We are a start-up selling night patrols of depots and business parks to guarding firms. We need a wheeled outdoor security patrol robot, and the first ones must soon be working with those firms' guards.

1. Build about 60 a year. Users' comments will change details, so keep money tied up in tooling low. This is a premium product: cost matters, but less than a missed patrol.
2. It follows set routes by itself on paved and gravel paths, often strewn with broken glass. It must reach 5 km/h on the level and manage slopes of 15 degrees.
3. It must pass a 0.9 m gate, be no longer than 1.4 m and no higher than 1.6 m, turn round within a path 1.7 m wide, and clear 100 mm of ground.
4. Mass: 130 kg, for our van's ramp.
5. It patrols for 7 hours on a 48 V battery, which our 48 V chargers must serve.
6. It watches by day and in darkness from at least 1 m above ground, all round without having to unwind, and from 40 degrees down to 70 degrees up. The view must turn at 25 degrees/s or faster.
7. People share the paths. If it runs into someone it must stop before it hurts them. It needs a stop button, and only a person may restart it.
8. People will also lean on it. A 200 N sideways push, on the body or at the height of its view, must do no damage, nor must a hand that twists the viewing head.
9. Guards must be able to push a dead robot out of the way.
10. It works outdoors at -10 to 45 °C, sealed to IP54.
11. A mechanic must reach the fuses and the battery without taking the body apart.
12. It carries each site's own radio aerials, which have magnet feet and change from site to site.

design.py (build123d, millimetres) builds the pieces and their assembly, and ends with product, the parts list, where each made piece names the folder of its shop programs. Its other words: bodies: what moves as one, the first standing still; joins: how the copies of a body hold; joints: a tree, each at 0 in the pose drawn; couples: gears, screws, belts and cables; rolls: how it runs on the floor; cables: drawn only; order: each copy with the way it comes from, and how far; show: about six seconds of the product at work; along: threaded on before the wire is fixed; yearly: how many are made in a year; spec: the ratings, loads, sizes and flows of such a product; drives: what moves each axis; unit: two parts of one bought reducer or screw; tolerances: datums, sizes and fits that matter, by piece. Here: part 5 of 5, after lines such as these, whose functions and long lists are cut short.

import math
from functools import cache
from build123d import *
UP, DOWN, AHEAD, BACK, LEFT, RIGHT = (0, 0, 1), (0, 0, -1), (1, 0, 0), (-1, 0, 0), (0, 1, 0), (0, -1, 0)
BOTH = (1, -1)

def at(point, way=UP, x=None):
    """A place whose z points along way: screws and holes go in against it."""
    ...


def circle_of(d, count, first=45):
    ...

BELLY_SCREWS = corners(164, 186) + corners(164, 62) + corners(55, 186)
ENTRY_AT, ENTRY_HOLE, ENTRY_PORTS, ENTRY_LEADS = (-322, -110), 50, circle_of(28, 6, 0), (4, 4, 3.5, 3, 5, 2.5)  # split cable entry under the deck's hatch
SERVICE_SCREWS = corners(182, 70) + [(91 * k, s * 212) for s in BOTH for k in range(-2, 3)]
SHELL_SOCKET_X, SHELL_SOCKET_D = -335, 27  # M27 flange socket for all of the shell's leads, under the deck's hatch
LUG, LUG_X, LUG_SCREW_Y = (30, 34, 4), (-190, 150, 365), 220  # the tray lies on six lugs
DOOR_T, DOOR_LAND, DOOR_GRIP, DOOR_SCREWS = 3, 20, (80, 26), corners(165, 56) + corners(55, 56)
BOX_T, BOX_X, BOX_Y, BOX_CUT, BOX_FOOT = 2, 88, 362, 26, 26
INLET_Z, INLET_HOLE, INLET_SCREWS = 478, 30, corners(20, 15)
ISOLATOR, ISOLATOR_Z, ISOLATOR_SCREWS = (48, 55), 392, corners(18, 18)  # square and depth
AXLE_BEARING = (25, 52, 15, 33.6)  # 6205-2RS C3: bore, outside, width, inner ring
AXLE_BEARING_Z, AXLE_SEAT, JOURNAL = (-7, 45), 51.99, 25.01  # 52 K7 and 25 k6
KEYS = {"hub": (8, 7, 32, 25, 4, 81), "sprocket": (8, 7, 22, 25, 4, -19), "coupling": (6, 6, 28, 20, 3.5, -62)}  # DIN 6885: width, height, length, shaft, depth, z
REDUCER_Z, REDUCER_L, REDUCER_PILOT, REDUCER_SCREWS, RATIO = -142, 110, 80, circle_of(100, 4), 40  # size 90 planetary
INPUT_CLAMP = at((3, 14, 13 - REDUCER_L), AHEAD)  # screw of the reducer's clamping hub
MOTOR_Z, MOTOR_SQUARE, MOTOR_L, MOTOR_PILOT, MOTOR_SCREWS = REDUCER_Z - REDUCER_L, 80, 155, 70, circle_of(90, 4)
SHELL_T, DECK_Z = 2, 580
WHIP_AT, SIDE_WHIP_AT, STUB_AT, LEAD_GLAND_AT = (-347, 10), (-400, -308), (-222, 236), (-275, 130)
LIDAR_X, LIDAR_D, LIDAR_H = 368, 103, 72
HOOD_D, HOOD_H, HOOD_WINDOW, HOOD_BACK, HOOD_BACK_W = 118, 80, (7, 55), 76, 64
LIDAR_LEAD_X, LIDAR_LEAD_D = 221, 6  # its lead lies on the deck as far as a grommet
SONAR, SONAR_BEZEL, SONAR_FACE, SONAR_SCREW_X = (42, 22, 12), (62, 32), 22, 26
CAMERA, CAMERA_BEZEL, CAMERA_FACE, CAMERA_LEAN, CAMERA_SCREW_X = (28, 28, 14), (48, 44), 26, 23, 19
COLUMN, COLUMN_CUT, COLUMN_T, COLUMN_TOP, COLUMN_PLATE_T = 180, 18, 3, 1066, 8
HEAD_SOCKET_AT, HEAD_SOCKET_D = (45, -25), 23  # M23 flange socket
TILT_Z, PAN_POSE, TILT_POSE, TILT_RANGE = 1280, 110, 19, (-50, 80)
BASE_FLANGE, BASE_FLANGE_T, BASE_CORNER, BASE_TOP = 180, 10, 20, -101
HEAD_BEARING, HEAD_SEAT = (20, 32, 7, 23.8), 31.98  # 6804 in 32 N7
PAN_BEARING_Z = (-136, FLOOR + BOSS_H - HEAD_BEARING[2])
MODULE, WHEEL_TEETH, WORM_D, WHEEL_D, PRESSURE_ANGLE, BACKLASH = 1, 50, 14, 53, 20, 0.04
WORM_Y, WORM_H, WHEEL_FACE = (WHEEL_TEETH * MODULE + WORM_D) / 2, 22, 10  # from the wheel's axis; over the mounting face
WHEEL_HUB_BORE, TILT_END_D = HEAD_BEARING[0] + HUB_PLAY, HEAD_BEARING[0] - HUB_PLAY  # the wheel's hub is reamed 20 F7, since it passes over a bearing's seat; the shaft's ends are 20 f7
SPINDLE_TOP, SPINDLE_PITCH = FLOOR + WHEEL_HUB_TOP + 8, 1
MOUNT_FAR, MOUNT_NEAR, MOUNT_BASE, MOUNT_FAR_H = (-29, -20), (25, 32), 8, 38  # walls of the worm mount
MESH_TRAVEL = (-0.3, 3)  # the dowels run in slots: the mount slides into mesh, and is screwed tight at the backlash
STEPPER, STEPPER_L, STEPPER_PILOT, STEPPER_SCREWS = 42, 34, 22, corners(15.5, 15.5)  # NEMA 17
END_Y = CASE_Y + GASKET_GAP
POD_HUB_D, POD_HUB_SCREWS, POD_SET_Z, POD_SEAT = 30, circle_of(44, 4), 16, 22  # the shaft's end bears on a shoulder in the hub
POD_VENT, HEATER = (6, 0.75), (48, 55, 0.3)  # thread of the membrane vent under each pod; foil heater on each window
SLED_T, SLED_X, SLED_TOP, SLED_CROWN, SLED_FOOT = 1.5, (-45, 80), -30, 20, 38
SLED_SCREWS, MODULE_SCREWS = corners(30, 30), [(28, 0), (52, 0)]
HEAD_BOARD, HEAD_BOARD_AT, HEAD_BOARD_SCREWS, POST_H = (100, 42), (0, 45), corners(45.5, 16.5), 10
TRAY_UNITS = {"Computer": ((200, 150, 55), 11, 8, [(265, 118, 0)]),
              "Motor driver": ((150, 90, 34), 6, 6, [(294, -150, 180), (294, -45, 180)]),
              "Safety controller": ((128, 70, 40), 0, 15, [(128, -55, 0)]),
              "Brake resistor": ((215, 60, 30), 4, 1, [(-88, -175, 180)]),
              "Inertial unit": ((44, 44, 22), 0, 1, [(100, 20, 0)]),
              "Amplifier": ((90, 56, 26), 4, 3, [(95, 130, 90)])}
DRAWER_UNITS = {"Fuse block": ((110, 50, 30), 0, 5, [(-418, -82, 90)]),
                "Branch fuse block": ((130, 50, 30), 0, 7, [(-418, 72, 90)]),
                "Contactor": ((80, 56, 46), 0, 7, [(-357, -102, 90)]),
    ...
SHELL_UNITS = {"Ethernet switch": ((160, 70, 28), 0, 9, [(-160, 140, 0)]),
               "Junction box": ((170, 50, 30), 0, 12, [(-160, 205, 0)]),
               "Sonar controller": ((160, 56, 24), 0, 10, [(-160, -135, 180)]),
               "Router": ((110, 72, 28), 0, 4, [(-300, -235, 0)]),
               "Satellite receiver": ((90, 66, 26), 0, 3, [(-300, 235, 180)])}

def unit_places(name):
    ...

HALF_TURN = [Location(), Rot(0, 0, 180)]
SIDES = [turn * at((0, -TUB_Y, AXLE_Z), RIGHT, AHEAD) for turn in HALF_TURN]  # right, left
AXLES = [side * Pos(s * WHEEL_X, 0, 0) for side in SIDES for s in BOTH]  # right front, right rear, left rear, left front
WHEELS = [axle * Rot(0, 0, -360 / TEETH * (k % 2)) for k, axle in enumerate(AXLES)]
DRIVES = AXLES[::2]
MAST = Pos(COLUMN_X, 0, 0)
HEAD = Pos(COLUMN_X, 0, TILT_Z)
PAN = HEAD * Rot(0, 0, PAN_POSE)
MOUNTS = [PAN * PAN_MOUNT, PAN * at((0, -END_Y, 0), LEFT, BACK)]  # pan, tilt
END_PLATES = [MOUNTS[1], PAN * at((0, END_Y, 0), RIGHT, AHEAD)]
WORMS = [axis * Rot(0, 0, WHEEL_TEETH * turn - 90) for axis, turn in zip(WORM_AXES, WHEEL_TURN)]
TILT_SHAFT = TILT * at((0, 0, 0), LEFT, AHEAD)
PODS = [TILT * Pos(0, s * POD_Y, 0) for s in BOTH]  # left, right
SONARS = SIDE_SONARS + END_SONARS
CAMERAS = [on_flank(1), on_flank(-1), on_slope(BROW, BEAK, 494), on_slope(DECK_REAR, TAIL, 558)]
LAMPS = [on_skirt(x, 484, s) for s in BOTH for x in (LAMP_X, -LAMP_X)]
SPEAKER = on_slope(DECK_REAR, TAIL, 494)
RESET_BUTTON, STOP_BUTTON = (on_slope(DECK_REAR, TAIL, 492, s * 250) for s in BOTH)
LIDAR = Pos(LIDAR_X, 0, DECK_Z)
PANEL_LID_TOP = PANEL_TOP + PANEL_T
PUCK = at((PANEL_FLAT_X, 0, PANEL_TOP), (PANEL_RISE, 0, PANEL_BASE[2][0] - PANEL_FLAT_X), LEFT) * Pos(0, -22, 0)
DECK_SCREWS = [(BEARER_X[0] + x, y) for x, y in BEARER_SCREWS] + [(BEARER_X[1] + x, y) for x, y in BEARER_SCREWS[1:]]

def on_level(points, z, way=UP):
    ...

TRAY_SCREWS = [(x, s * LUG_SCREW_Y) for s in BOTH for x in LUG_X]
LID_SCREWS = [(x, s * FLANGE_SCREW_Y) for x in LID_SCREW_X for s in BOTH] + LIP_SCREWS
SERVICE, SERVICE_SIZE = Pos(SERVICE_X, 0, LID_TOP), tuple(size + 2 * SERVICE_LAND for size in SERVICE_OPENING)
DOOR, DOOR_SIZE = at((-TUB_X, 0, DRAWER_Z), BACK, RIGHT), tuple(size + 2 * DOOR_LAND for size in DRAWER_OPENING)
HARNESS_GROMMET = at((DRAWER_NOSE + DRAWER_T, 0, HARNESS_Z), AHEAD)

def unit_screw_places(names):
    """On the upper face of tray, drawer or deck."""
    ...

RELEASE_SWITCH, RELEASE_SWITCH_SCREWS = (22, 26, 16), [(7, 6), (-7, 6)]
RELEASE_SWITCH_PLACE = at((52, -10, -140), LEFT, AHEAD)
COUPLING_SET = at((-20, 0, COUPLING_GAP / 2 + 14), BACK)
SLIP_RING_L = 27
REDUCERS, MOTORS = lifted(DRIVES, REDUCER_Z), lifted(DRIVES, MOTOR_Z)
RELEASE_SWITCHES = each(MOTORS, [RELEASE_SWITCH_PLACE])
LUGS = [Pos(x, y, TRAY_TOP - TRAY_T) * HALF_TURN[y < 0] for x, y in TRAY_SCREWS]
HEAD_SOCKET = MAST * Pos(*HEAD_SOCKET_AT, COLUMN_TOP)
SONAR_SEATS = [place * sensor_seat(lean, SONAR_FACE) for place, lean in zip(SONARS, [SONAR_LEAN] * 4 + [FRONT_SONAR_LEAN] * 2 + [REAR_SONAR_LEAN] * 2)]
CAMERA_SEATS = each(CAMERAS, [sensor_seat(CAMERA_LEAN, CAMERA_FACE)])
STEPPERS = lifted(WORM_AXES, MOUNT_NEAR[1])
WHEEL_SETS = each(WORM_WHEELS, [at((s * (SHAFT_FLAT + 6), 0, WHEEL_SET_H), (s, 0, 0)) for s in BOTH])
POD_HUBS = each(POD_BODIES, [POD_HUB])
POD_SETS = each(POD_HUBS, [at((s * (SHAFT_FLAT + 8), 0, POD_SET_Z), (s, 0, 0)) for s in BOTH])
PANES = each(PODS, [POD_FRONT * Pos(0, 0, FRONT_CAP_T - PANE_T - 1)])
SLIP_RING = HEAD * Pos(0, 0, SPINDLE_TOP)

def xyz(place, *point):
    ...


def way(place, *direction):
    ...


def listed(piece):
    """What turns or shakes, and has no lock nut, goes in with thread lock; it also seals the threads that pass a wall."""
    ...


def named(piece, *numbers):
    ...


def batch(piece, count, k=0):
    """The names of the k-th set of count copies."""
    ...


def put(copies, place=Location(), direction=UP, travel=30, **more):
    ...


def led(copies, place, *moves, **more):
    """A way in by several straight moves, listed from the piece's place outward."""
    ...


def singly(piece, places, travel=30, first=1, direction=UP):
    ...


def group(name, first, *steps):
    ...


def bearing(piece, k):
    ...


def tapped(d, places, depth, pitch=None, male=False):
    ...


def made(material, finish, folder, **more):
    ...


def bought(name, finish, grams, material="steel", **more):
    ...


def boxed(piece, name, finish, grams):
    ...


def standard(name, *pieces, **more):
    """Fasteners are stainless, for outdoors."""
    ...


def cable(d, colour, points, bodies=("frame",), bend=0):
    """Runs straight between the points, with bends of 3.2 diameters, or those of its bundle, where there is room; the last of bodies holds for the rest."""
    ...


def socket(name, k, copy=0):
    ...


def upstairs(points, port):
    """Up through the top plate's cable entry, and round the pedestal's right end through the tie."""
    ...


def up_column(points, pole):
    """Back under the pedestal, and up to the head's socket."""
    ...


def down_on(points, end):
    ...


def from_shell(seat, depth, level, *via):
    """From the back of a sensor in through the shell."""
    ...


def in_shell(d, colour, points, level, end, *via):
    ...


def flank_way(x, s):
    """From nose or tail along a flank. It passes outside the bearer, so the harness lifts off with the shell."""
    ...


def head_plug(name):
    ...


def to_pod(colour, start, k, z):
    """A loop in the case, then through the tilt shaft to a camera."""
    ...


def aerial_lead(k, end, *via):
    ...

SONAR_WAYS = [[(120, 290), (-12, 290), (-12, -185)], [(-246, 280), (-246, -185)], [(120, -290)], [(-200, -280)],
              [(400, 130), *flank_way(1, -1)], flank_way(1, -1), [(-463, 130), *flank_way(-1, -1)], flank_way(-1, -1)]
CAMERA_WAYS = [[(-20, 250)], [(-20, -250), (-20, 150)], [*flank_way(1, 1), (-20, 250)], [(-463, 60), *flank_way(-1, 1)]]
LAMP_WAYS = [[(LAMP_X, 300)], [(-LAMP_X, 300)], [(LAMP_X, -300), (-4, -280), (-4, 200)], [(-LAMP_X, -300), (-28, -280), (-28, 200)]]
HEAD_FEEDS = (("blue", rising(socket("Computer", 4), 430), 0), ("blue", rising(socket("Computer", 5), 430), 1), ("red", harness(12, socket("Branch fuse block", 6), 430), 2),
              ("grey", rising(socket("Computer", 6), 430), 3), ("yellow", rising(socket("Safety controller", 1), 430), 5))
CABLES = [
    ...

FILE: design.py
    in_shell(3, "black", [xyz(SPEAKER, 0, 0, -SHELL_T - z) for z in (26, 42)], 518, socket("Junction box", 7), (-463, 90), *flank_way(-1, 1)),
    *[in_shell(2.5, "black", [xyz(lamp), xyz(lamp, 0, 0, -18)], 524, socket("Junction box", 8), *via) for lamp, via in zip(LAMPS, LAMP_WAYS)],
    in_shell(LIDAR_LEAD_D, "black", [*[xyz(LIDAR, x, 0, LIDAR_LEAD_D) for x in (-LIDAR_D / 2, -HOOD_BACK - 14)], (LIDAR_LEAD_X, 0, DECK_Z + 32)], 520, socket("Junction box", 9),
             (LIDAR_LEAD_X, 0), *flank_way(1, 1)[1:], (-20, 250)),
    *[cable(3, "black", down_on(from_shell(SONAR_SEATS[k], SONAR[2], 516 + 2 * k, *SONAR_WAYS[k]), socket("Sonar controller", n))) for k, n in enumerate((0, 7, 1, 4, 2, 3, 6, 5))],
    *[cable(3, "blue", down_on(from_shell(CAMERA_SEATS[k], CAMERA[2], 530 - 3 * k, *CAMERA_WAYS[k]), socket("Ethernet switch", n))) for k, n in enumerate((6, 7, 5, 4))],
    aerial_lead(0, socket("Router", 1), (WHIP_AT[0] + 4, WHIP_AT[1] + 30, PANEL_LID_TOP + 3)),
    aerial_lead(1, socket("Router", 0), (SIDE_WHIP_AT[0] - 6, -270, PANEL_LID_TOP + 4), (-412, -150, PANEL_LID_TOP + 2), (-400, 100, PANEL_LID_TOP + 2)),
    aerial_lead(2, socket("Satellite receiver", 2), (STUB_AT[0] - 30, STUB_AT[1], PANEL_LID_TOP + 24), (-335, 215, PANEL_LID_TOP + 8)),
    in_shell(2.5, "black", [xyz(PUCK), xyz(PUCK, 0, 0, -8)], 532, socket("Satellite receiver", 1), (PUCK.position.X - 2, 0), (-20, 185)),
    *[cable(ENTRY_LEADS[port], colour, up_column(upstairs(start, port), pole)) for (colour, start, port), pole in zip(HEAD_FEEDS, circle_of(11, 5))],
    cable(5, "black", [xyz(HEAD_SOCKET, -24, 0, 34), *[xyz(MAST, x, y, COLUMN_TOP + z) for x, y, z in ((-48, HEAD_SOCKET_AT[1], 34), (-48, 36, 22), (0, 36, 16), (0, 0, 16))], xyz(SLIP_RING, 0, 0, -SLIP_RING_L)]),  # slack to lift the head and unplug it
    cable(2.5, "red", [xyz(SLIP_RING, 0, 0, 5), xyz(PAN, 0, 0, -17), xyz(PAN, 34, 0, -17), xyz(PAN, 34, 22, 40), *head_plug("supply")[::-1]], ("head",)),
    cable(2.5, "black", [*head_plug("pan motor"), xyz(PAN, -32, 36, 20), xyz(STEPPERS[0], 45, 0, 26), xyz(STEPPERS[0], STEPPER / 2 + 4, 0, 26)], ("head",)),
    cable(2.5, "black", [*head_plug("tilt motor"), xyz(STEPPERS[1], 50, 0, 26), xyz(STEPPERS[1], STEPPER / 2 + 4, 0, 26)], ("head",)),
    cable(2, "grey", [*head_plug("pan home"), xyz(PAN, -34, 0, 25), xyz(MOUNTS[0], -24, 34, 60), xyz(MOUNTS[0], -24, 34, MOUNT_FAR_H + 3)], ("head",)),
    cable(2, "grey", [*head_plug("tilt home"), xyz(MOUNTS[1], -24, 34, 60), xyz(MOUNTS[1], -24, 34, MOUNT_FAR_H + 3)], ("head",)),
    *[to_pod("black", [*head_plug(name), xyz(PAN, 56, 6 - 12 * k, 44)], k, 2) for k, name in enumerate(("zoom", "thermal"))],
    *[cable(1.5, "red", [xyz(pod, x, 0, z) for x, z in ((50, 24), (50, 32), (78, 32))] + [xyz(pane, 0, sum(HEATER[:2]) / 4, z) for z in (-11, -HEATER[2])], ("pods",)) for pod, pane in zip(PODS, PANES)],
    *[to_pod("blue", [xyz(SLIP_RING, 0, 0, 5), xyz(PAN, 0, 0, -17), xyz(PAN, 62, 4 * s, -17)], k, -2) for k, s in enumerate(BOTH)]]

WHEEL_NAMES = ["right front wheel", "right rear wheel", "left rear wheel", "left front wheel"]
MOTOR_NAMES, WORM_NAMES = ["right motor", "left motor"], ["pan worm", "tilt worm"]


def wheel_copies(k):
    own = [f"{piece}-{k + 1}" for piece in ("Axle", "Hub key", "Sprocket key", "Sprocket", "Hub", "Rim", "Tyre", "Hub cap")]
    driven = [] if k % 2 else [f"{piece}-{k // 2 + 1}" for piece in ("Reducer output", "Coupling spider", "Coupling key")] + batch("Coupling hub", 2, k // 2) + batch("Coupling set screw", 2, k // 2)
    return own + driven + batch("Axle bearing inner ring", 2, k) + batch("Axle nut", 2, k) + batch("Wheel bolt", 4, k)


def gear_motor_steps(k):
    n, frame = k + 1, DRIVES[k]
    return [group(f"gear motor {n}", [f"Reducer {part}-{n}" for part in ("case", "output", "input")],
                  put([f"Drive motor stator-{n}", f"Drive motor rotor-{n}"], frame, DOWN, 45), put(batch("Motor screw", 4, k), frame, DOWN), put(f"Input clamp screw-{n}", frame, AHEAD, 55),
                  put(f"Coupling hub-{2 * n}", frame, UP, 40), put(named("Coupling set screw", 2 * n), frame, BACK), put(f"Coupling spider-{n}", frame),
                  put(f"Brake release switch-{n}", RELEASE_SWITCHES[k]), put(batch("Release screw", 2, k), RELEASE_SWITCHES[k])),
            led(f"@gear motor {n}", frame, (0, 0, -64), (-250, 0, 0), (0, 320, 0)), led(batch("Reducer screw", 4, k), frame, (0, 0, 78), (0, 320, 0))]


def axle_steps(k):
    n, frame = k + 1, WHEELS[k]
    coupling = [] if k % 2 else [put(f"Coupling key-{k // 2 + 1}", frame, AHEAD, 15), put(f"Coupling hub-{n}", frame, DOWN, 40), put(named("Coupling set screw", n), frame, BACK)]
    return [group(f"axle {n}", f"Axle-{n}", put(bearing("Axle bearing", 2 * n), frame, UP, 80), put(f"Hub key-{n}", frame, AHEAD, 15), put(f"Axle housing-{n}", frame, DOWN, 155),
                  put(bearing("Axle bearing", 2 * n - 1), frame, DOWN, 95), put(f"Axle seal-{n}", frame, UP, 60), put(f"Sprocket key-{n}", frame, AHEAD, 15), put(f"Sprocket-{n}", frame, DOWN, 80),
                  put(named("Axle nut", 2 * n - 1), frame, DOWN, 50), *coupling),
            put(f"@axle {n}", frame, UP, 140), put(batch("Housing bolt", 4, k), frame, UP, 60), led(batch("Housing nut", 4, k), AXLES[k], (0, 0, -45), (8 * BOTH[k % 2], 0, 0), (0, 320, 0)),
            put(f"Hub-{n}", frame, UP, 65), put(named("Axle nut", 2 * n), frame)]


def hub_steps(k):
    n, frame = k + 1, WHEELS[k]
    return [group(f"wheel {n}", f"Rim-{n}", put(f"Tyre-{n}", frame, UP, 85)), put(f"@wheel {n}", frame, UP, 130), put(batch("Wheel bolt", 4, k), frame, UP, 45), put(f"Hub cap-{n}", frame)]


def chain_steps(k):
    n, frame = k + 1, SIDES[k]
    return [put(f"Shoe cover-{n}", frame, DOWN), {"put": [f"Chain-{n}"], "in_place": "threaded"}, group(f"shoe {n}", f"Chain shoe-{n}", put(batch("Shoe sleeve", 2, k), frame, UP, 40)),
            led(f"@shoe {n}", frame, (0, -10, 0), (0, 0, -40), (0, 250, 0)), put(f"Shoe plate-{n}", frame, DOWN), put(batch("Shoe washer", 2, k), frame), put(batch("Shoe bolt", 2, k), frame, UP, 60)]


def bumper_steps(k):
    frame, steps = HALF_TURN[k], []
    for n, side in enumerate((LEFT, RIGHT), 2 * k):
        steps += [put(f"Bumper bracket-{n + 1}", frame, side), put(batch("Bracket bolt", 2, n), frame, side), led(batch("Bracket nut", 2, n), frame, (0, -30 * side[1], 0), (-10, 0, 0), (0, 0, 170))]
    steps += [group(f"bumper {k + 1}", f"Bumper bar-{k + 1}", put(batch("Bumper arm", 2, k), frame, BACK), put(f"Safety edge-{k + 1}", frame, AHEAD),
                    put(f"Bar plug-{2 * k + 1}", frame, LEFT), put(f"Bar plug-{2 * k + 2}", frame, RIGHT)), put(f"@bumper {k + 1}", frame, AHEAD, 80)]
    for n, side in enumerate((LEFT, RIGHT), 2 * k):
        steps += [put(batch("Arm shim", 2, n), frame, AHEAD, 55), put(batch("Arm washer", 2, n), frame, side), put(batch("Arm bolt", 2, n), frame, side, 35), put(batch("Arm nut", 2, n), frame, (0, -side[1], 0))]
    return steps


BOXES = ["Switch box-1", "Socket box-1"]


def box_steps(k):
    """A box is lowered a little to pass the skirt of the top plate; so it also comes off with the shell on."""
    n, frame = k + 1, HALF_TURN[k]
    return [group(f"cowl {n}", f"Air cowl-{n}", put(f"Air filter-{n}")), group(f"box floor {n}", f"Side box floor-{n}", put(batch("Cowl nut", 2, k))),
            group(f"side box {n}", BOXES[k], put(f"@box floor {n}", frame, DOWN), put(f"Side box lid-{n}", frame, UP, 95), led(f"Fan-{n}", frame, (0, 0, 30), (0, -120, 0)),
                  put(batch("Fan screw", 2, k), frame, DOWN, 40), led(batch("Fan nut", 2, k), frame, (0, 0, 15), (0, -120, 0)), put(f"@cowl {n}", frame, DOWN), put(batch("Cowl screw", 2, k), frame, DOWN, 90),
                  put(("Isolator-1", "Charge socket-1")[k], frame, RIGHT, 140), put(batch("Inlet screw", 4, k), frame, LEFT), put(f"Box gasket-{n}", frame, RIGHT), put(batch("Box spacer", 4, k), frame, RIGHT)),
            led(f"@side box {n}", frame, (0, 2, 0), (0, 0, -26), (0, 32, 0), (0, 0, 14), (0, 130, 0)), put(batch("Box screw", 4, k), frame, LEFT)]


def unit_copies(names):
    return [f"{name}-{k + 1}" for name in names for k in range(len(unit_places(name)))]


def worm_unit(k):
    n, frame = k + 1, WORMS[k]
    return [group(f"worm drive {n}", f"Worm mount-{n}", put(batch("Mount dowel", 2, k), MOUNTS[k], DOWN), put(bearing("Worm bearing", n), frame, DOWN), put(f"Bearing retainer-{n}", frame, DOWN),
                  put(batch("Retainer screw", 3, k), frame, DOWN), put(f"Worm-{n}", frame, UP, 65), put(f"Worm end washer-{n}", frame, DOWN), put(named("Worm end screw", n), frame, DOWN),
                  put([f"Stepper case-{n}", f"Stepper rotor-{n}"], frame), put(batch("Stepper screw", 3, k), frame, DOWN, 12), put(named("Worm set screw", n), frame, AHEAD, 10)),
            group(f"clutch {n}", f"Worm wheel-{n}", put(f"Tolerance ring-{n}", MOUNTS[k]), put(f"Wheel hub-{n}", MOUNTS[k]), put(f"Wheel circlip-{n}", MOUNTS[k], DOWN, 15))]

def pod_steps(k):
    n, frame, hub = k + 1, PODS[k], POD_HUBS[k]
    return [group(f"camera {n}", f"Camera sled-{n}", put(batch("Sled nut", 4, k), frame, UP, 8), put(("Zoom camera-1", "Thermal camera-1")[k], frame), put(batch("Camera screw", 2, k), frame, DOWN)),
            group(f"pod hub {n}", f"Pod hub-{n}", put(f"Hub O-ring-{n}", hub, DOWN)),
            group(f"pod {n}", f"Pod body-{n}", led(f"@pod hub {n}", hub, (0, 0, 12), (140, 0, 0)), put(batch("Pod hub screw", 4, k), hub, DOWN), put(f"Tilt stop pin-{n}", hub, DOWN), put(f"Pod vent-{n}", frame, DOWN),
                  put(f"@camera {n}", frame, AHEAD, 150), put(batch("Sled screw", 4, k), frame, DOWN), put(f"Sunshield-{n}", frame, UP, 40), put(batch("Sunshield screw", 2, k), frame)),
            put(f"Shaft O-ring-{n}", hub), put(f"@pod {n}", hub, UP, 40), *singly("Pod set screw", POD_SETS[2 * k:2 * n], 100, 2 * k + 1),
            group(f"front cap {n}", f"Pod front cap-{n}", put(("Glass window-1", "Germanium window-1")[k], frame, AHEAD), put(f"Window heater-{n}", frame, BACK)),
            put(f"Pod gasket-{2 * n - 1}", frame, AHEAD, 50), put(f"@front cap {n}", frame, AHEAD, 50), put(batch("Cap screw", 4, 2 * k), frame, AHEAD, 45),
            put(f"Pod gasket-{2 * n}", frame, BACK), put(f"Pod rear cap-{n}", frame, BACK), put(batch("Cap screw", 4, 2 * k + 1), frame, BACK)]


TRAY_NUTS, SERVICE_NUTS = batch("Tray nut", len(unit_screw_places(TRAY_UNITS))), batch("Service nut", len(SERVICE_SCREWS))
BEARER_NUTS = [batch("Bearer nut", 3), named("Bearer nut", 4, 5)]
DRAWER_NUTS, DRAWER_STUDS = batch("Drawer nut", len(DOOR_SCREWS)), batch("Drawer stud", len(unit_screw_places(DRAWER_UNITS)))
SONAR_BEZELS = batch("Sonar bezel", 4) + batch("Front sonar bezel", 2) + batch("Rear sonar bezel", 2)
CAMERA_BEZELS = batch("Camera bezel", 3) + ["Rear camera hood-1"]
ORDER = [
    {"put": ["Belly pan-1"]}, put(batch("Motor web", 2), travel=20), put("Side plate-1", direction=LEFT), put("Side plate-2", direction=RIGHT), put(batch("Web tie", 2), travel=280), put(batch("Tray lug", len(LUGS)), travel=115),
    put(batch("Drawer runner", 2), travel=160),
    put(batch("Pan nut", 12)), put(batch("Flange nut", 14), direction=DOWN, travel=10),
    *[led(batch("Pan nut", 3, 4 + k), HALF_TURN[k], (0, 0, -10), (-60, 0, 0), (0, 0, 40)) for k in (0, 1)], put(batch("Box nut", 4), direction=RIGHT), put(batch("Box nut", 4, 1), direction=LEFT),
    put(DRAWER_NUTS, direction=AHEAD), *gear_motor_steps(0), *gear_motor_steps(1),
    *[step for k in range(4) for step in axle_steps(k)], *chain_steps(0), *chain_steps(1), *bumper_steps(0), *bumper_steps(1),
    *[step for k in (0, 1) for step in (put(f"Gland-{k + 1}", HALF_TURN[k], AHEAD), led(f"Gland nut-{k + 1}", HALF_TURN[k], (-38, 0, 0), (0, 0, 190)), put(f"Brake release pull-{k + 1}", HALF_TURN[k], AHEAD, 35),
                                         led(named("Release nut", k + 1), HALF_TURN[k], (-38, 0, 0), (0, 0, 190)))],
    group("tray", "Electronics tray-1", put(TRAY_NUTS, direction=DOWN), put(batch("Board standoff", 4), direction=DOWN),
          put(["Tray grommet-1", "Harness tie-1"]), put(unit_copies(TRAY_UNITS) + ["Vehicle board-1"]), put(batch("Tray unit screw", len(TRAY_NUTS))), put(batch("Board screw", 4))),
    put("@tray", travel=150), put(batch("Tray screw", len(TRAY_SCREWS))),
    group("drawer", "Power drawer-1", put("Drawer front-1", DOOR), put(DRAWER_STUDS, direction=DOWN), put("Drawer grommet-1", HARNESS_GROMMET), put(unit_copies(DRAWER_UNITS), travel=120),
          put(batch("Drawer unit nut", len(DRAWER_STUDS)), travel=120)),
    put("Drawer gasket-1", DOOR), put(batch("Drawer spacer", len(DOOR_SCREWS)), DOOR), put("@drawer", DOOR, travel=220), put(batch("Drawer screw", len(DOOR_SCREWS)), DOOR),
    put("Tub gasket-1"), put(batch("Tub spacer", len(LID_SCREWS))),
    group("top plate", "Top plate-1", put(SERVICE_NUTS + batch("Socket nut", 4), direction=DOWN), put(["Lead tie-1", "Shell socket-1", "Service gasket-1"]), put(batch("Socket screw", 4, 1)),
          put(batch("Service spacer", len(SERVICE_NUTS)))),
    put("@top plate", travel=90), put(batch("Top plate screw", 12)),
    *[step for k in (0, 1) for step in (group(f"bearer {k + 1}", f"Shell bearer-{k + 1}", put([*BEARER_NUTS[k], f"Bearer web-{k + 1}"], direction=DOWN, travel=130)), put(f"@bearer {k + 1}", travel=60))],
    group("column", "Column half-1", put("Column half-2", direction=RIGHT), put("Column foot-1", direction=DOWN), put("Column top-1"), put("Pedestal-1", direction=DOWN),
          put(batch("Foot bolt", 6)), put(batch("Foot nut", 6), direction=DOWN), put("Head socket-1"), put(batch("Socket screw", 4))),
    put("@column"), put(batch("Flange screw", 8)), *[step for k in range(4) for step in hub_steps(k)], *box_steps(0), *box_steps(1),
    put("Cable entry-1"), led("Service cover-1", SERVICE, (0, 0, 5), (430, 0, 0)), put(batch("Service screw", len(SERVICE_NUTS))),
    group("shell", "Shell top-1", put("Shell tail-1", direction=BACK), put("Shell flank left-1", direction=LEFT), put("Shell flank right-1", direction=RIGHT), put(batch("Panel standoff", 6), direction=DOWN, travel=35),
          *[put(name, place) for name, place in zip(SONAR_BEZELS + CAMERA_BEZELS, SONARS + CAMERAS)], *[{"put": batch("Bezel screw", 2, k), "path": [way(place, 0, 0, -60), [0, 0, -180]]} for k, place in enumerate(SONARS + CAMERAS)],
          *singly("Ultrasonic sensor", SONAR_SEATS), *singly("Body camera", CAMERA_SEATS), *singly("Side lamp", LAMPS),
          put("Speaker grille-1", SPEAKER), put("Loudspeaker-1", SPEAKER, DOWN), put(batch("Speaker screw", 2), SPEAKER, DOWN), put("Emergency stop button-1", STOP_BUTTON, UP, 45), put("Stop button nut-1", STOP_BUTTON, DOWN, 40),
          put("Reset button-1", RESET_BUTTON, UP, 45), put("Reset button nut-1", RESET_BUTTON, DOWN, 40), put(unit_copies(SHELL_UNITS), direction=DOWN, travel=170), put(batch("Plate unit screw", len(unit_screw_places(SHELL_UNITS)))),
          put(["Lidar-1", "Deck grommet-1"]), put("Lidar seat-1", direction=DOWN), put(named("Lidar screw", 1), direction=DOWN), put("Lidar hood-1", travel=85), put(batch("Hood screw", 2), direction=DOWN)),
    put("@shell", travel=680), put(batch("Deck screw", len(DECK_SCREWS))), put("Shell plug-1", travel=130), put("Rear panel-1", travel=500), put("Panel lid-1", travel=480), put(batch("Panel screw", 6)), put("Aerial grommet-1"),
    put(["Whip antenna-1", "Swivel whip antenna-1", "Stub antenna-1", "Satellite antenna-1"]), put("Column band-1"),
    *worm_unit(0), *worm_unit(1),
    group("neck", "Pan spindle-1", put(bearing("Head bearing", 1), travel=110), put("Neck-1", travel=110), put(bearing("Head bearing", 2), travel=45), put("Neck seal-1", direction=DOWN, travel=65)),
    group("tilt shaft", "Tilt shaft-1", put("Cable bush-1", TILT_SHAFT, AHEAD), put(bearing("Head bearing", 4), END_PLATES[1], DOWN, 50), put("@clutch 2", MOUNTS[1], DOWN, 75), *singly("Wheel set screw", WHEEL_SETS[2:], first=3)),
    # Each worm is set down clear of its wheel and slid into the throat.
    group("tilt drive", "Drive end plate-1", put(bearing("Head bearing", 3), MOUNTS[1]), put("@tilt shaft", MOUNTS[1], UP, 90), put("Tilt seal-1", MOUNTS[1], DOWN, 40),
          led("@worm drive 2", MOUNTS[1], (0, MESH_TRAVEL[1], 0), (0, 0, 6), (0, 70, 0)), put(batch("Tilt mount screw", 2), MOUNTS[1], DOWN), put("Home sensor-2", MOUNTS[1]), put(batch("Home sensor screw", 2, 1), MOUNTS[1])),
    group("board plate", "Board end plate-1", put("Wave washer-1", END_PLATES[1]), put("Tilt seal-2", END_PLATES[1], DOWN), put(batch("Board post", 4), END_PLATES[1]),
          put("Head board-1", END_PLATES[1]), put(batch("Board screw", 4, 1), END_PLATES[1])),
    # The neck and the tilt worm's mount are bedded on flange sealant. The locknut sets the pan bearings before the hub's set screws are tightened.
    group("head", "Head case-1", put("@neck", direction=DOWN, travel=55), put(batch("Neck screw", 4), direction=DOWN),
          led("@clutch 1", PAN, (0, 0, 50), (0, -110, 0)), led(named("Spindle locknut", 1), PAN, (0, 0, 25), (0, -110, 0)), *singly("Wheel set screw", WHEEL_SETS[:2], 70),
          led("@worm drive 1", MOUNTS[0], (0, MESH_TRAVEL[1], 0), (0, 0, 36), (110, 0, 0)), put(batch("Pan mount screw", 2), direction=DOWN),
          led(["Slip ring stator-1", "Slip ring rotor-1"], PAN, (0, 0, 35), (0, -110, 0)),
          led("Home sensor-1", PAN, (0, 0, 15), (0, -80, 0)), led(batch("Home sensor screw", 2), PAN, (0, 0, 15), (0, -80, 0)),
          put("Head base-1", direction=DOWN, travel=70), put(batch("Spindle screw", 4), direction=DOWN, travel=40),
          *[step for k, name in enumerate(("tilt drive", "board plate")) for step in (put(batch("Case dowel", 2, k), END_PLATES[k], DOWN), put(f"Case gasket-{k + 1}", END_PLATES[k], DOWN, 50),
                                                                                   put(f"@{name}", END_PLATES[k], DOWN, (190, 50)[k]), put(batch("Case screw", 4, k), END_PLATES[k], DOWN))],
          put("Case cap gasket-1"), put("Case cap-1"), put(batch("Case cap screw", 4))),
    put("Head plug-1"), put("@head"), put(batch("Head bolt", 4), travel=55), *pod_steps(0), *pod_steps(1),
    # The battery goes in last, with the robot on stands: it is plugged in below the tub, then raised on a trolley jack.
    group("battery", "Belly hatch-1", put(batch("Strap nut", 4) + batch("Guide stud", 2), direction=DOWN), put(batch("Battery pad", 2) + ["Hatch gasket-1"]), put(batch("Hatch spacer", len(BELLY_SCREWS))),
          put("Battery-1"), put(batch("Battery strap", 2), travel=180), put(batch("Strap screw", 4))),
    put("@battery", direction=DOWN, travel=200), put(batch("Hatch screw", len(BELLY_SCREWS)), direction=DOWN)]

JOINS = [
    *[["Belly pan-1", name, "weld"] for name in batch("Side plate", 2) + batch("Motor web", 2)],  # MIG fillets; the corners under the gasket are filled and ground flat
    *[[f"Web tie-{n}", name, "weld"] for n in (1, 2) for name in (f"Motor web-{n}", f"Side plate-{3 - n}")],
    *[[name, f"Side plate-{k + 1}", "weld"] for k in (0, 1) for name in batch("Tray lug", len(LUG_X), k)], *[[f"Bearer web-{n}", f"Shell bearer-{n}", "weld"] for n in (1, 2)],
    *[[f"Bumper bar-{k + 1}", arm, "weld"] for k in (0, 1) for arm in batch("Bumper arm", 2, k)],
    *[[f"Drawer runner-{n}", f"Side plate-{n}", "weld"] for n in (1, 2)], ["Power drawer-1", "Drawer front-1", "weld"],
    *[[box, f"Side box {end}-{n}", "weld"] for n, box in enumerate(BOXES, 1) for end in ("floor", "lid")],  # the corners under the gasket are filled and ground flat
    ["Shell top-1", "Shell tail-1", "weld"], *[[panel, f"Shell flank {side}-1", "weld"] for panel in ("Shell top-1", "Shell tail-1") for side in ("left", "right")],  # TIG, dressed and filled
    ["Column half-1", "Column half-2", "weld"], *[[half, plate, "weld"] for half in batch("Column half", 2) for plate in ("Column foot-1", "Column top-1")],
    *[[name, f"Side plate-{k + 1}", "press"] for k in (0, 1) for name in batch("Flange nut", 7, k) + batch("Box nut", 4, k)],
    *[[name, "Belly pan-1", "press"] for name in batch("Pan nut", 18) + DRAWER_NUTS], *[[name, "Belly hatch-1", "press"] for name in batch("Strap nut", 4) + batch("Guide stud", 2)],
    *[[name, f"Side box floor-{k + 1}", "press"] for k in (0, 1) for name in batch("Cowl nut", 2, k)], *[[name, f"Bumper bar-{k + 1}", "press"] for k in (0, 1) for name in batch("Bar plug", 2, k)],
    *[[name, "Electronics tray-1", "press"] for name in TRAY_NUTS + batch("Board standoff", 4) + ["Tray grommet-1"]], *[[name, "Power drawer-1", "press"] for name in DRAWER_STUDS + ["Drawer grommet-1"]],
    *[[name, "Top plate-1", "press"] for name in SERVICE_NUTS + batch("Socket nut", 4) + ["Cable entry-1"]], ["Aerial grommet-1", "Panel lid-1", "press"],
    ["Harness tie-1", "Electronics tray-1", "snap"], ["Lead tie-1", "Top plate-1", "snap"],
    ["Deck grommet-1", "Shell top-1", "press"], ["Cable bush-1", "Tilt shaft-1", "press"], *[[f"Air filter-{n}", f"Air cowl-{n}", "press"] for n in (1, 2)],
    *[[name, f"Shell bearer-{k + 1}", "press"] for k in (0, 1) for name in BEARER_NUTS[k]],
    *[[name, "Shell top-1", "press"] for name in batch("Panel standoff", 6)],
    *[[name, f"Camera sled-{k + 1}", "press"] for k in (0, 1) for name in batch("Sled nut", 4, k)],
    *[[name, f"Axle-{k + 1}", "press"] for k in range(4) for name in batch("Axle bearing inner ring", 2, k)],
    *[[name, f"Axle housing-{k + 1}", "press"] for k in range(4) for name in batch("Axle bearing outer ring", 2, k) + [f"Axle seal-{k + 1}"]],
    *[[f"{piece}-{n}", f"Rim-{n}", "press"] for n in range(1, 5) for piece in ("Tyre", "Hub cap")],
    *[[f"Tyre-{n}", f"Rim-{n}", "glue"] for n in range(1, 5)],  # bonded all round to the bare, primed seat
    *[[f"Drive motor rotor-{n}", f"Reducer input-{n}", "clamp"] for n in (1, 2)],
    *[[f"Safety edge-{n}", f"Bumper bar-{n}", "glue"] for n in (1, 2)], *[[name, "Belly hatch-1", "glue"] for name in batch("Battery pad", 2) + ["Hatch gasket-1"]],  # self-adhesive
    ["Tub gasket-1", "Side plate-1", "glue"], ["Service gasket-1", "Top plate-1", "glue"], ["Drawer gasket-1", "Belly pan-1", "glue"], *[[f"Box gasket-{n}", box, "glue"] for n, box in enumerate(BOXES, 1)],  # the tub's gasket sticks to the whole rim
    *[[f"Ultrasonic sensor-{n}", name, "glue"] for n, name in enumerate(SONAR_BEZELS, 1)], *[[f"Body camera-{n}", name, "glue"] for n, name in enumerate(CAMERA_BEZELS, 1)],  # bedded in polyurethane
    *[[name, f"Shell flank {side}-1", "glue"] for k, side in enumerate(("left", "right")) for name in batch("Side lamp", 2, k)],
    *[[name, "Panel lid-1", "magnet"] for name in ("Whip antenna-1", "Stub antenna-1")], *[[name, "Rear panel-1", "magnet"] for name in ("Swivel whip antenna-1", "Satellite antenna-1")],
    *[[f"Head bearing inner ring-{n}", shaft, "press"] for n, shaft in enumerate(["Pan spindle-1"] * 2 + ["Tilt shaft-1"] * 2, 1)],
    *[[f"Head bearing outer ring-{n}", seat, "press"] for n, seat in enumerate(["Neck-1", "Neck-1", "Drive end plate-1"], 1)],
    *[[f"Worm bearing {half} ring-{n}", f"{piece}-{n}", "press"] for n in (1, 2) for piece, half in (("Worm", "inner"), ("Worm mount", "outer"))],
    *[[name, f"Worm mount-{k + 1}", "press"] for k in (0, 1) for name in batch("Mount dowel", 2, k)],
    *[[f"Tolerance ring-{n}", f"{piece}-{n}", "press"] for n in (1, 2) for piece in ("Worm wheel", "Wheel hub")],
    ["Tilt seal-1", "Drive end plate-1", "press"], ["Tilt seal-2", "Board end plate-1", "press"], ["Neck seal-1", "Neck-1", "press"],
    ["Slip ring stator-1", "Pan spindle-1", "glue"],  # bedded in silicone; its leads turn the rotor
    *[[name, "Head case-1", "press"] for name in batch("Case dowel", 4)], *[[f"Tilt stop pin-{n}", f"Pod hub-{n}", "press"] for n in (1, 2)],
    ["Window heater-1", "Glass window-1", "glue"], ["Window heater-2", "Germanium window-1", "glue"],  # self-adhesive
    ["Glass window-1", "Pod front cap-1", "glue"], ["Germanium window-1", "Pod front cap-2", "glue"]]  # bedded in silicone

WHITE, BLUE, BLACK = "#f1f1ef paint", "#3f6fd8 paint", "#1d1d1f paint"
STEEL, SHEET_STEEL, ALU, SHEET_ALU, PROFILE = "mild steel S235", "steel DC01", "aluminium 6061-T6", "aluminium 5052-H32", "aluminium 6063-T6"
MADE = [
    ("structural steel S355", BLACK, ["Side plate"]),  # the cold-forming grade S355MC of EN 10149-2, which folds at a radius of one thickness
    (STEEL, BLACK, ["Belly pan", "Motor web", "Web tie", "Tray lug", "Drawer runner", "Bumper arm", "Shoe cover"]), ("structural steel S355", BLACK, ["Bumper bar"]), (STEEL, "zinc steel", ["Bumper bracket", "Shoe plate"]),
    (SHEET_ALU, "#2e2e30 paint", ["Switch box", "Socket box", "Side box floor", "Side box lid"]), ("foam", "black rubber", ["Tub gasket", "Hatch gasket", "Box gasket", "Service gasket", "Drawer gasket", "Battery pad"]),  # closed-cell EPDM
    (SHEET_ALU, BLACK, ["Top plate", "Service cover", "Pedestal", "Shell bearer", "Bearer web", "Belly hatch", "Power drawer", "Drawer front"]), (SHEET_ALU, "aluminium", ["Electronics tray", "Lidar seat", "Camera sled", "Battery strap"]),
    (SHEET_ALU, WHITE, ["Shell top", "Shell tail", "Shell flank left", "Shell flank right", "Column half", "Column foot", "Column top", "Sunshield"]), (SHEET_STEEL, BLUE, ["Rear panel", "Panel lid"]),
    ("alloy steel 42CrMo4", "blackened steel", ["Axle"]), ("steel C45", "blackened steel", ["Sprocket"]), ("steel C45", "zinc steel", ["Wheel hub"]), ("aluminium 7075-T6", "aluminium", ["Hub"]), (ALU, BLACK, ["Axle housing", "Column band"]), (ALU, "aluminium", ["Hub cap", "Worm mount", "Pod hub"]),
    ("aluminium A356", WHITE, ["Head base"]), ("rubber NR", "#2b2a2a rubber", ["Tyre"]), ("acetal (POM)", "white plastic", ["Chain shoe"]),
    ("PA12", WHITE, ["Sonar bezel", "Front sonar bezel", "Rear sonar bezel", "Camera bezel", "Rear camera hood", "Lidar hood"]), ("PA12", "#2e2e30 paint", ["Air cowl", "Speaker grille"]),
    (ALU, WHITE, ["Neck", "Case cap", "Drive end plate", "Board end plate", "Pod front cap", "Pod rear cap"]), (PROFILE, WHITE, ["Head case", "Pod body"]),
    ("stainless steel 303", "stainless steel", ["Pan spindle", "Tilt shaft"]), ("stainless steel 304", "stainless steel", ["Bearing retainer"]), ("case-hardening steel 16MnCr5", "steel", ["Worm"]),
    ("rubber EPDM", "black rubber", ["Case gasket", "Case cap gasket", "Pod gasket"]),
    ("FR4", "green plastic", ["Vehicle board", "Head board"])]
REDUCER = "planetary reducer size 90, 40:1, 120 N m rated, 20 mm keyed output"
MOTOR = "brushless motor 48 V 750 W 3000 rpm 2.4 N m, 80 mm flange, with 2500-line encoder and 4 N m spring brake, held open at half voltage, with hand release and its bracket"
STEPPER_NAME = "stepper motor NEMA 17, 0.3 N m, 1.2 A"
SLIP_RING_NAME = "capsule slip ring 12.4 mm, 18 ways, 2 A each, Ethernet"
MODULE_THREADS = tapped(3, on_level(MODULE_SCREWS, SLED_TOP, DOWN), 6)

product = {
    "name": "Wheeled outdoor security patrol robot",
    "yearly": 60,
    "pieces": {
        **{name: made(material, finish, name.lower().replace(" ", "_")) for material, finish, names in MADE for name in names},
        "Rim": made("aluminium A356", "aluminium", "rim", inside=BLACK),
        **standard("CLINCH M6", "Flange nut", "Pan nut", "Strap nut"), **standard("CLINCH M5", "Box nut", "Service nut", "Bearer nut", "Drawer nut"), **standard("CLINCH M4", "Tray nut"),
        **standard("CLINCH M3", "Sled nut", "Cowl nut", "Socket nut"), **standard("STUD M5x16", "Guide stud"), **standard("STUD M4x12", "Drawer stud"),
        **standard("STANDOFF M3x10", "Board standoff"), **standard("STANDOFF M4x28", "Panel standoff"), **standard("GLAND M12", "Gland"), **standard("ISO4035 M12x1.5", "Gland nut", "Release nut"),
        **standard("ISO4762 M3x10", "Stepper screw"), **standard("ISO4762 M4x12", "Input clamp screw"), **standard("ISO4762 M5x16", "Motor screw", "Spindle screw", "Neck screw"), **standard("ISO4762 M5x25", "Pan mount screw"),
        listed("Reducer screw"): {"bought": "ISO4762 M6x16 10.9", "finish": "zinc steel"},  # zinc flake; tightened to 14 N m, with the web's seat masked from the powder
        **standard("ISO4762 M6x16", "Flange screw"), **standard("ISO4762 M6x50", "Head bolt"), **standard("ISO4017 M8x55", "Shoe bolt"),
        **standard("ISO4762 M8x25", "Housing bolt", "Foot bolt"), **standard("ISO4017 M10x25", "Wheel bolt", "Bracket bolt"), **standard("ISO4017 M10x30", "Arm bolt"),
        **standard("ISO7380 M3x6", "Board screw", "Home sensor screw", "Sled screw", "Camera screw", "Retainer screw"), **standard("ISO7380 M3x8", "Case cap screw", finish=WHITE),
        **standard("ISO7380 M3x8", "Inlet screw", "Socket screw"), **standard("ISO7380 M3x20", "Cowl screw", "Release screw"),
        **standard("ISO7380 M4x8", "Tray unit screw", "Plate unit screw", "Panel screw", "Sunshield screw", "Worm end screw"), **standard("ISO7380 M4x16", "Case screw", "Cap screw"), **standard("ISO7380 M4x35", "Fan screw"),
        **standard("ISO7380 M5x8", "Tray screw"), **standard("ISO7380 M5x8", "Deck screw", finish=WHITE), **standard("ISO7380 M5x10", "Box screw", "Service screw", "Drawer screw"), **standard("ISO7380 M6x12", "Strap screw", "Hatch screw", "Top plate screw"),
        **standard("ISO10642 M4x10", "Pod hub screw"), **standard("ISO7380 M5x16", "Tilt mount screw"),
        **standard("ISO4026 M3x4", "Worm set screw"), **standard("ISO4026 M5x6", "Wheel set screw"), **standard("ISO4026 M5x8", "Pod set screw"), **standard("ISO4026 M5x10", "Coupling set screw"),
        **standard("TAPPING 2.9x9.5", "Bezel screw"), **standard("TAPPING 2.9x13", "Speaker screw", "Hood screw"),
        **standard("ISO10511 M4", "Fan nut", "Drawer unit nut"), **standard("ISO7040 M8", "Housing nut", "Foot nut"), **standard("ISO7040 M10", "Arm nut", "Bracket nut"), **standard("ISO4035 M24x1.5", "Axle nut"),
        **standard("ISO7089 M10", "Arm washer", "Arm shim"), **standard("ISO7089 M8", "Shoe washer"), **standard("ISO2338 4x12", "Case dowel", "Mount dowel"), **standard("ISO2338 5x20", "Tilt stop pin"),
        **standard("BEARING 6205", "Axle bearing inner ring", "Axle bearing outer ring"),  # ordered as 6205-2RS C3
        **standard("BEARING 6804", "Head bearing inner ring", "Head bearing outer ring"),
        **standard("BEARING 6900", "Worm bearing inner ring", "Worm bearing outer ring"), **standard("ORING 56x2", "Hub O-ring"), **standard("ORING 17.5x1.5", "Shaft O-ring"),
        **{f"{key.capitalize()} key": bought(f"parallel key DIN 6885 A {w}x{h}x{length}", "steel", round(w * h * length * 0.0073)) for key, (w, h, length, *_) in KEYS.items()},
        "Reducer case": bought(REDUCER, "black paint", 1700, threads=tapped(6, on_level(REDUCER_SCREWS, 0), 14) + tapped(5, on_level(MOTOR_SCREWS, -REDUCER_L, DOWN), 12)),
        "Reducer output": bought(REDUCER, "steel", 650), "Reducer input": bought(REDUCER, "steel", 250, threads=tapped(4, [INPUT_CLAMP * Pos(0, 0, -3.75)], 10)),
        "Drive motor stator": bought(MOTOR, "black paint", 2800, threads=tapped(3, [RELEASE_SWITCH_PLACE * Pos(*p) for p in RELEASE_SWITCH_SCREWS], 3)), "Drive motor rotor": bought(MOTOR, "steel", 1000),
        "Brake release pull": bought("key-locked pull knob with Bowden cable, M12 bush", "black plastic", 90, threads=tapped(12, [Location()], 14, 1.5, True)),
        "Brake release switch": bought("plunger switch with two positively opening, normally closed contacts, 24 V 2 A, IP67", "yellow plastic", 30, "PA6"),
        "Coupling hub": bought("jaw coupling hub size 28, steel, 20 mm keyed bore", "blackened steel", 540, threads=tapped(5, [COUPLING_SET], 10)),
        **{f"{place} spacer": bought("spacer ring 6.4 x 12 x 2", "stainless steel", 1.3, "stainless steel 304") for place in ("Tub", "Hatch", "Box", "Service", "Drawer")},
        "Shoe sleeve": bought("spacer sleeve 8.4 x 14 x 36", "zinc steel", 28), "Bar plug": bought("ribbed end plug for 40 x 20 tube", "black plastic", 4, "HDPE"),
        "Head socket": bought("M23 flange socket, 19 poles", "nickel", 32, "brass", threads=tapped(HEAD_SOCKET_D, [Pos(0, 0, 18)], 10, 1, True)),
        "Head plug": bought("M23 angled plug, 19 poles", "nickel", 70, "brass", threads=tapped(HEAD_SOCKET_D, [Pos(0, 0, 18)], 9, 1)),
        "Shell socket": bought("M27 flange socket, 26 poles, IP67", "nickel", 45, "brass", threads=tapped(SHELL_SOCKET_D, [Pos(0, 0, 18)], 10, 1, True)),
        "Shell plug": bought("M27 angled plug, 26 poles, IP67", "nickel", 95, "brass", threads=tapped(SHELL_SOCKET_D, [Pos(0, 0, 18)], 9, 1)),
        "Coupling spider": bought("coupling spider size 28, 98 Shore A, 160 N m rated, 320 N m peak", "red plastic", 25, "TPU"),
        "Chain": bought("roller chain ISO 606 08B-1, 12.7 mm pitch, 108 links", "blackened steel", 960),
        "Axle seal": bought("shaft lip seal DIN 3760 40x52x7", "black rubber", 12, "rubber NBR"), "Tilt seal": bought("shaft lip seal DIN 3760 20x30x5", "black rubber", 4, "rubber NBR"),
        "Neck seal": bought("V-ring seal V-65A", "black rubber", 8, "rubber NBR"),
        "Cable entry": bought("split cable entry 50, 6 ways, IP65", "grey rubber", 18, "rubber EPDM"), "Air filter": bought("filter foam disc 58 x 15", "black rubber", 1, "foam"),
        "Deck grommet": bought("cable grommet 14 x 6", "black rubber", 1, "rubber EPDM"), "Cable bush": bought("snap bushing 12 x 10", "black plastic", 0.3, "PA6"),
        "Tray grommet": bought("cable grommet 50 x 42", "black rubber", 6, "rubber EPDM"), "Aerial grommet": bought("cable grommet 14 x 10", "black rubber", 1, "rubber EPDM"),
        "Drawer grommet": bought("cable grommet 36 x 30", "black rubber", 4, "rubber EPDM"), **{f"{place} tie": bought("push-mount cable tie for a 6.4 hole", "black plastic", 2, "PA6") for place in ("Harness", "Lead")},
        "Battery": bought("LiFePO4 battery 48 V 30 Ah (51.2 V, 1536 Wh) with BMS protection and CAN, thermistor, self-heating for charging to -20 C, main fuse and fused charge port", "#28466e plastic", 14000, "ABS"),
        **boxed("Computer", "fanless industrial computer 24 V 60 W with CAN", "dark grey paint", 1900), **boxed("Motor driver", "brushless servo driver 48 V (20 to 70) 20 A, 30 A peak, CAN, with safe torque off, safe direction and safely limited speed", "black paint", 520),
        **boxed("Converter 24 V", "DC-DC converter 48 V to 24 V 10 A", "aluminium", 380), **boxed("Converter 12 V", "DC-DC converter 48 V to 12 V 10 A", "aluminium", 380),
        **boxed("Fuse block", "fuse block 80 V with 40 A, 10 A, 10 A and 3 A fuses", "black plastic", 170), **boxed("Branch fuse block", "fuse block 32 V, two banks, with 5 A and 4 A, and 2 A, 5 A and 4 A fuses", "black plastic", 130),
        **boxed("Brake chopper", "brake chopper 48 V, on at 58 V, 15 A, with fuse and fault contact", "black paint", 120), **boxed("Brake resistor", "braking resistor 4.7 ohm 300 W with thermal switch", "aluminium", 600),
        **boxed("Contactor", "DC contactor 48 V 100 A with mirror contact, coil 24 V with economiser", "grey plastic", 360),
        **boxed("Safety controller", "configurable safety controller 24 V 3 W: four two-channel inputs, two for 8.2 kohm edges, three for reset and feedback; two relay outputs 4 A, eight semiconductor outputs", "yellow plastic", 350),
        **boxed("Precharge relay", "precharge relay with 22 ohm 50 W resistor, 60 V, coil 24 V", "grey plastic", 110), **boxed("Junction box", "junction box with 12 sockets and three 2 A fuses, IP65", "grey plastic", 220),
        **boxed("Ethernet switch", "8-port gigabit Ethernet switch with PoE, 12 V 12 W, IP65", "blue paint", 340), **boxed("Inertial unit", "inertial measurement unit, USB 5 V", "orange paint", 55),
        **boxed("Amplifier", "audio amplifier 12 V 10 W", "black paint", 130), **boxed("Sonar controller", "8-channel ultrasonic controller 24 V, CAN, two zone contacts that are closed when clear, IP65", "grey plastic", 170),
        **boxed("Router", "4G router 12 V 6 W, IP65", "dark grey paint", 260), **boxed("Satellite receiver", "RTK satellite receiver, PoE, IP65", "aluminium", 160),
        "Fan": bought("fan 60 x 25, 24 V 3 W, IP55", "black plastic", 60, "PBT"),
        "Isolator": bought("rotary battery isolator switch 60 V 63 A, IP65", "red plastic", 160, "PA6", threads=tapped(3, on_level(ISOLATOR_SCREWS, -BOX_T), 8)),
        "Charge socket": bought("charge socket 58 V 20 A with cap and moulded lead, IP67", "dark grey plastic", 55, "PA6", threads=tapped(3, on_level(INLET_SCREWS, -BOX_T), 6)),
        "Safety edge": bought("safety edge switch strip 760 mm, 12 mm of travel, 8.2 kohm end resistor", "black rubber", 265, "rubber EPDM"),
        "Ultrasonic sensor": bought("ultrasonic sensor 40 kHz, 5 V, IP67", "#26262a plastic", 20, "ABS"), "Body camera": bought("network camera module, PoE, IP67", "#26262a plastic", 22, "ABS"),
        "Side lamp": bought("LED marker lamp 24 V 0.5 W, self-adhesive", "#d9d4b8 plastic", 8, "PC"),
        "Loudspeaker": bought("waterproof loudspeaker 10 W 4 ohm", "black plastic", 110, "ABS"),
        "Emergency stop button": bought("emergency stop switch 22 mm, two normally closed contacts, 24 V 6 A, IP67", "#7a1616 plastic", 45, "PA6", threads=tapped(22, [Location()], 16, 1, True)),
        "Reset button": bought("push button switch 22 mm, normally open, 24 V, IP67", "blue plastic", 25, "PA6", threads=tapped(22, [Location()], 16, 1, True)),
        **{f"{button} button nut": bought("panel nut M22x1", "black plastic", 3, "PA6", threads=tapped(22, [Pos(0, 0, 6)], 6, 1)) for button in ("Stop", "Reset")},
        "Lidar": bought("16-line lidar scanner 12 V 8 W", "#0f4766 plastic", 830, "aluminium", threads=tapped(6.35, [at((0, 0, 0), DOWN)], 9, 1.27)),
        listed("Lidar screw"): bought("socket cap screw 1/4-20 UNC x 1/2", "stainless steel", 6, "stainless steel 304", threads=tapped(6.35, [Location()], 12.7, 1.27, True)),
        "Whip antenna": bought("4G whip antenna on magnet foot", "black plastic", 45, "ABS"), "Swivel whip antenna": bought("4G whip antenna on swivel magnet foot", "black plastic", 45, "ABS"),
        "Stub antenna": bought("UHF rod antenna on magnet foot", "brass", 50, "ABS"), "Satellite antenna": bought("GNSS patch antenna with magnet", "#141c3a plastic", 30, "ABS"),
        # The locknut is run down by hand until the pan bearings have no play; its slots aren't drawn
        listed("Spindle locknut"): bought("shaft locknut KM4 M20x1", "steel", 20, threads=tapped(20, [Pos(0, 0, 6)], 6, SPINDLE_PITCH)),
        "Worm wheel": bought("throated worm wheel, module 1, 50 teeth, for a single-start right-hand worm of 14 pitch diameter, CuSn12, bored to order", "bronze", 100, "phosphor bronze"),
        "Tolerance ring": bought("tolerance ring 32 x 34 x 8, slip torque 6 N m", "stainless steel", 2, "stainless steel 304"), "Wheel circlip": bought("circlip DIN 471 32 x 1.5", "blackened steel", 4, "spring steel", flexible=True),
        "Worm end washer": bought("large washer 4.3 x 12 x 1", "stainless steel", 0.8, "stainless steel 304"),
        "Wave washer": bought("wave washer 27.5 x 31.6 x 0.3, 2 high", "blackened steel", 0.5, "spring steel", flexible=True),
        "Pod vent": bought("membrane vent M6x0.75 with its seal, IP68", "grey plastic", 1, "PA6", threads=tapped(POD_VENT[0], [Location()], 6, POD_VENT[1], True)),
        "Window heater": bought("foil ring heater 12 V 1.5 W, self-limiting (PTC) at 50 C, self-adhesive", "#b0702c plastic", 1, "PET"),
        "Slip ring stator": bought(SLIP_RING_NAME, "black plastic", 7, "ABS"), "Slip ring rotor": bought(SLIP_RING_NAME, "black plastic", 3, "ABS"),
        "Stepper case": bought(STEPPER_NAME, "black paint", 170, threads=tapped(3, on_level(STEPPER_SCREWS, 0, DOWN), 4.5)), "Stepper rotor": bought(STEPPER_NAME, "steel", 60),
        "Home sensor": bought("optical home switch, reflective, 3.3 V", "black plastic", 3, "PC"),
        "Board post": bought("hexagon spacer M3x10, male and female", "brass", 2, "brass", threads=tapped(3, [Location()], 4, male=True) + tapped(3, [Pos(0, 0, POST_H)], 6)),
        "Zoom camera": bought("30x zoom network camera module 12 V 5 W", "dark grey paint", 290, "aluminium", threads=MODULE_THREADS),
        "Thermal camera": bought("640 x 512 thermal network camera core 12 V 3 W", "black paint", 190, "aluminium", threads=MODULE_THREADS),
        "Glass window": bought("glass window 66 x 3", "clear", 26, "glass"), "Germanium window": bought("germanium window 66 x 3", "#30343c plastic", 55, "glass")},
    "bodies": {
        "frame": [],
        **{name: wheel_copies(k) for k, name in enumerate(WHEEL_NAMES)},
        **{name: [f"Drive motor rotor-{n}", f"Reducer input-{n}", f"Input clamp screw-{n}"] for n, name in enumerate(MOTOR_NAMES, 1)},
        "head": [f"{piece}-1" for piece in ("Neck", "Neck seal", "Head case", "Slip ring rotor", "Drive end plate", "Board end plate", "Head board", "Case cap", "Case cap gasket", "Wave washer")] + batch("Board screw", 4, 1)
                + [name for piece, count in (("Head bearing outer ring", 4), ("Neck screw", 4), ("Worm mount", 2), ("Worm bearing outer ring", 2), ("Stepper case", 2), ("Stepper screw", 6), ("Pan mount screw", 2), ("Tilt mount screw", 2),
                                             ("Home sensor", 2), ("Home sensor screw", 4), ("Case gasket", 2), ("Case dowel", 4), ("Case screw", 8), ("Tilt seal", 2), ("Board post", 4),
                                             ("Mount dowel", 4), ("Bearing retainer", 2), ("Retainer screw", 6), ("Case cap screw", 4)) for name in batch(piece, count)],
        "pods": ["Tilt shaft-1", "Cable bush-1", "Worm wheel-2", "Wheel hub-2", "Tolerance ring-2", "Wheel circlip-2", "Zoom camera-1", "Thermal camera-1", "Glass window-1", "Germanium window-1"] + named("Head bearing inner ring", 3, 4) + named("Wheel set screw", 3, 4)
                + [name for piece, count in (("Pod body", 2), ("Pod hub", 2), ("Pod hub screw", 8), ("Pod set screw", 4), ("Tilt stop pin", 2), ("Camera sled", 2), ("Sled nut", 8), ("Sled screw", 8), ("Camera screw", 4),
                                             ("Pod gasket", 4), ("Pod front cap", 2), ("Pod rear cap", 2), ("Cap screw", 16), ("Sunshield", 2), ("Sunshield screw", 4),
                                             ("Hub O-ring", 2), ("Shaft O-ring", 2), ("Pod vent", 2), ("Window heater", 2)) for name in batch(piece, count)],
        **{name: [f"{listed(piece)}-{n}" for piece in ("Worm", "Stepper rotor", "Worm set screw", "Worm bearing inner ring", "Worm end washer", "Worm end screw")] for n, name in enumerate(WORM_NAMES, 1)}},
    "joins": JOINS,
    "joints": [
        *[{"name": name, "type": "hinge", "on": "frame", "moves": name, "at": xyz(AXLES[k], 0, 0, 26), "axis": LEFT} for k, name in enumerate(WHEEL_NAMES)],
        *[{"name": name, "type": "hinge", "on": "frame", "moves": name, "at": xyz(MOTORS[k], 0, 0, -50), "axis": LEFT} for k, name in enumerate(MOTOR_NAMES)],
        {"name": "pan", "type": "hinge", "on": "frame", "moves": "head", "at": xyz(HEAD, 0, 0, BASE_TOP), "axis": UP},
        {"name": "tilt", "type": "hinge", "on": "head", "moves": "pods", "at": xyz(PAN), "axis": way(PAN, *RIGHT), "range": [tilt - TILT_POSE for tilt in TILT_RANGE]},
        *[{"name": name, "type": "hinge", "on": "head", "moves": name, "at": xyz(WORMS[k]), "axis": way(WORMS[k])} for k, name in enumerate(WORM_NAMES)]],
    "couples": [
        *[{"follows": name, "drive": WHEEL_NAMES[2 * k], "ratio": RATIO, "between": [f"Reducer input-{k + 1}", f"Reducer output-{k + 1}"], "unit": True} for k, name in enumerate(MOTOR_NAMES)],
        *[{"follows": WHEEL_NAMES[2 * k + 1], "drive": WHEEL_NAMES[2 * k], "between": named("Sprocket", 2 * k + 2, 2 * k + 1), "belt": f"Chain-{k + 1}"} for k in (0, 1)],
        *[{"follows": name, "drive": axis, "ratio": -WHEEL_TEETH, "between": [f"Worm-{n}", f"Worm wheel-{n}"]} for n, (name, axis) in enumerate(zip(WORM_NAMES, ("pan", "tilt")), 1)]],
    # Wheels: 2.4 N m rated, 3.7 at the driver's 30 A, x 40 x 0.94. Head: 0.16 N m running, 0.25 at rest, x 50 x 0.43; the greased worms lock themselves, and a hand slips their wheels.
    "drives": [
        *[{"joint": WHEEL_NAMES[2 * k], "by": [f"Drive motor stator-{k + 1}", f"Drive motor rotor-{k + 1}"], "rated": 90, "peak": 140, "speed": 450, "brake": True} for k in (0, 1)],
        *[{"joint": axis, "by": [f"Stepper case-{n}", f"Stepper rotor-{n}"], "rated": 3.5, "peak": 5, "speed": speed} for n, (axis, speed) in enumerate((("pan", 40), ("tilt", 30)), 1)]],
    "rolls": {"along": AHEAD, "wheels": [[name, f"Tyre-{n}"] for n, name in enumerate(WHEEL_NAMES, 1)]},
    # Bearing seats on shafts and the bores that slide over them, ISO 286, about the sizes as drawn.
    "tolerances": {"Axle": {"features": [{"at": [-JOURNAL / 2, 0, z + AXLE_BEARING[2] / 2], "size": "js6"} for z in AXLE_BEARING_Z]},
                   "Pan spindle": {"features": [{"at": [0, HEAD_BEARING[0] / 2, PAN_BEARING_Z[0] + HEAD_BEARING[2] / 2], "size": "js6"}]},
                   "Tilt shaft": {"features": [{"at": [0, HEAD_BEARING[0] / 2, s * (END_Y - 2.5)], "size": "js6"} for s in BOTH]},
                   "Wheel hub": {"features": [{"at": [0, WHEEL_HUB_BORE / 2, WORM_H], "size": "JS7"}]}, "Pod hub": {"features": [{"at": [0, HEAD_BEARING[0] / 2, POD_SEAT / 2], "size": "H7"}]}},
    "cables": CABLES,
    "order": ORDER,
    "show": [{"move": {"roll": 700, "pan": -110, "tilt": -TILT_POSE}, "seconds": 2}, {"move": {"pan": -200, "tilt": -55}, "seconds": 1.3}, {"move": {"pan": -290, "tilt": 45}, "seconds": 1.3}, {"move": {"roll": 0, "pan": -360, "tilt": 0}, "seconds": 2}],
    # Mean draw on patrol: 98 W of electrics (computer 35, brakes 6, head 18, network and lidar 24, the rest 15) through 90% converters, and 66 W for driving at 1 m/s; 90% of 1536 Wh lasts 7.9 hours.
    "spec": {"grams": 130000, "volts": 48, "watts": 175, "run_hours": 7, "ip": 54, "use": "vehicle, outdoor", "celsius": [-10, 45], "hot": dict.fromkeys(batch("Window heater", 2), 50)},
}
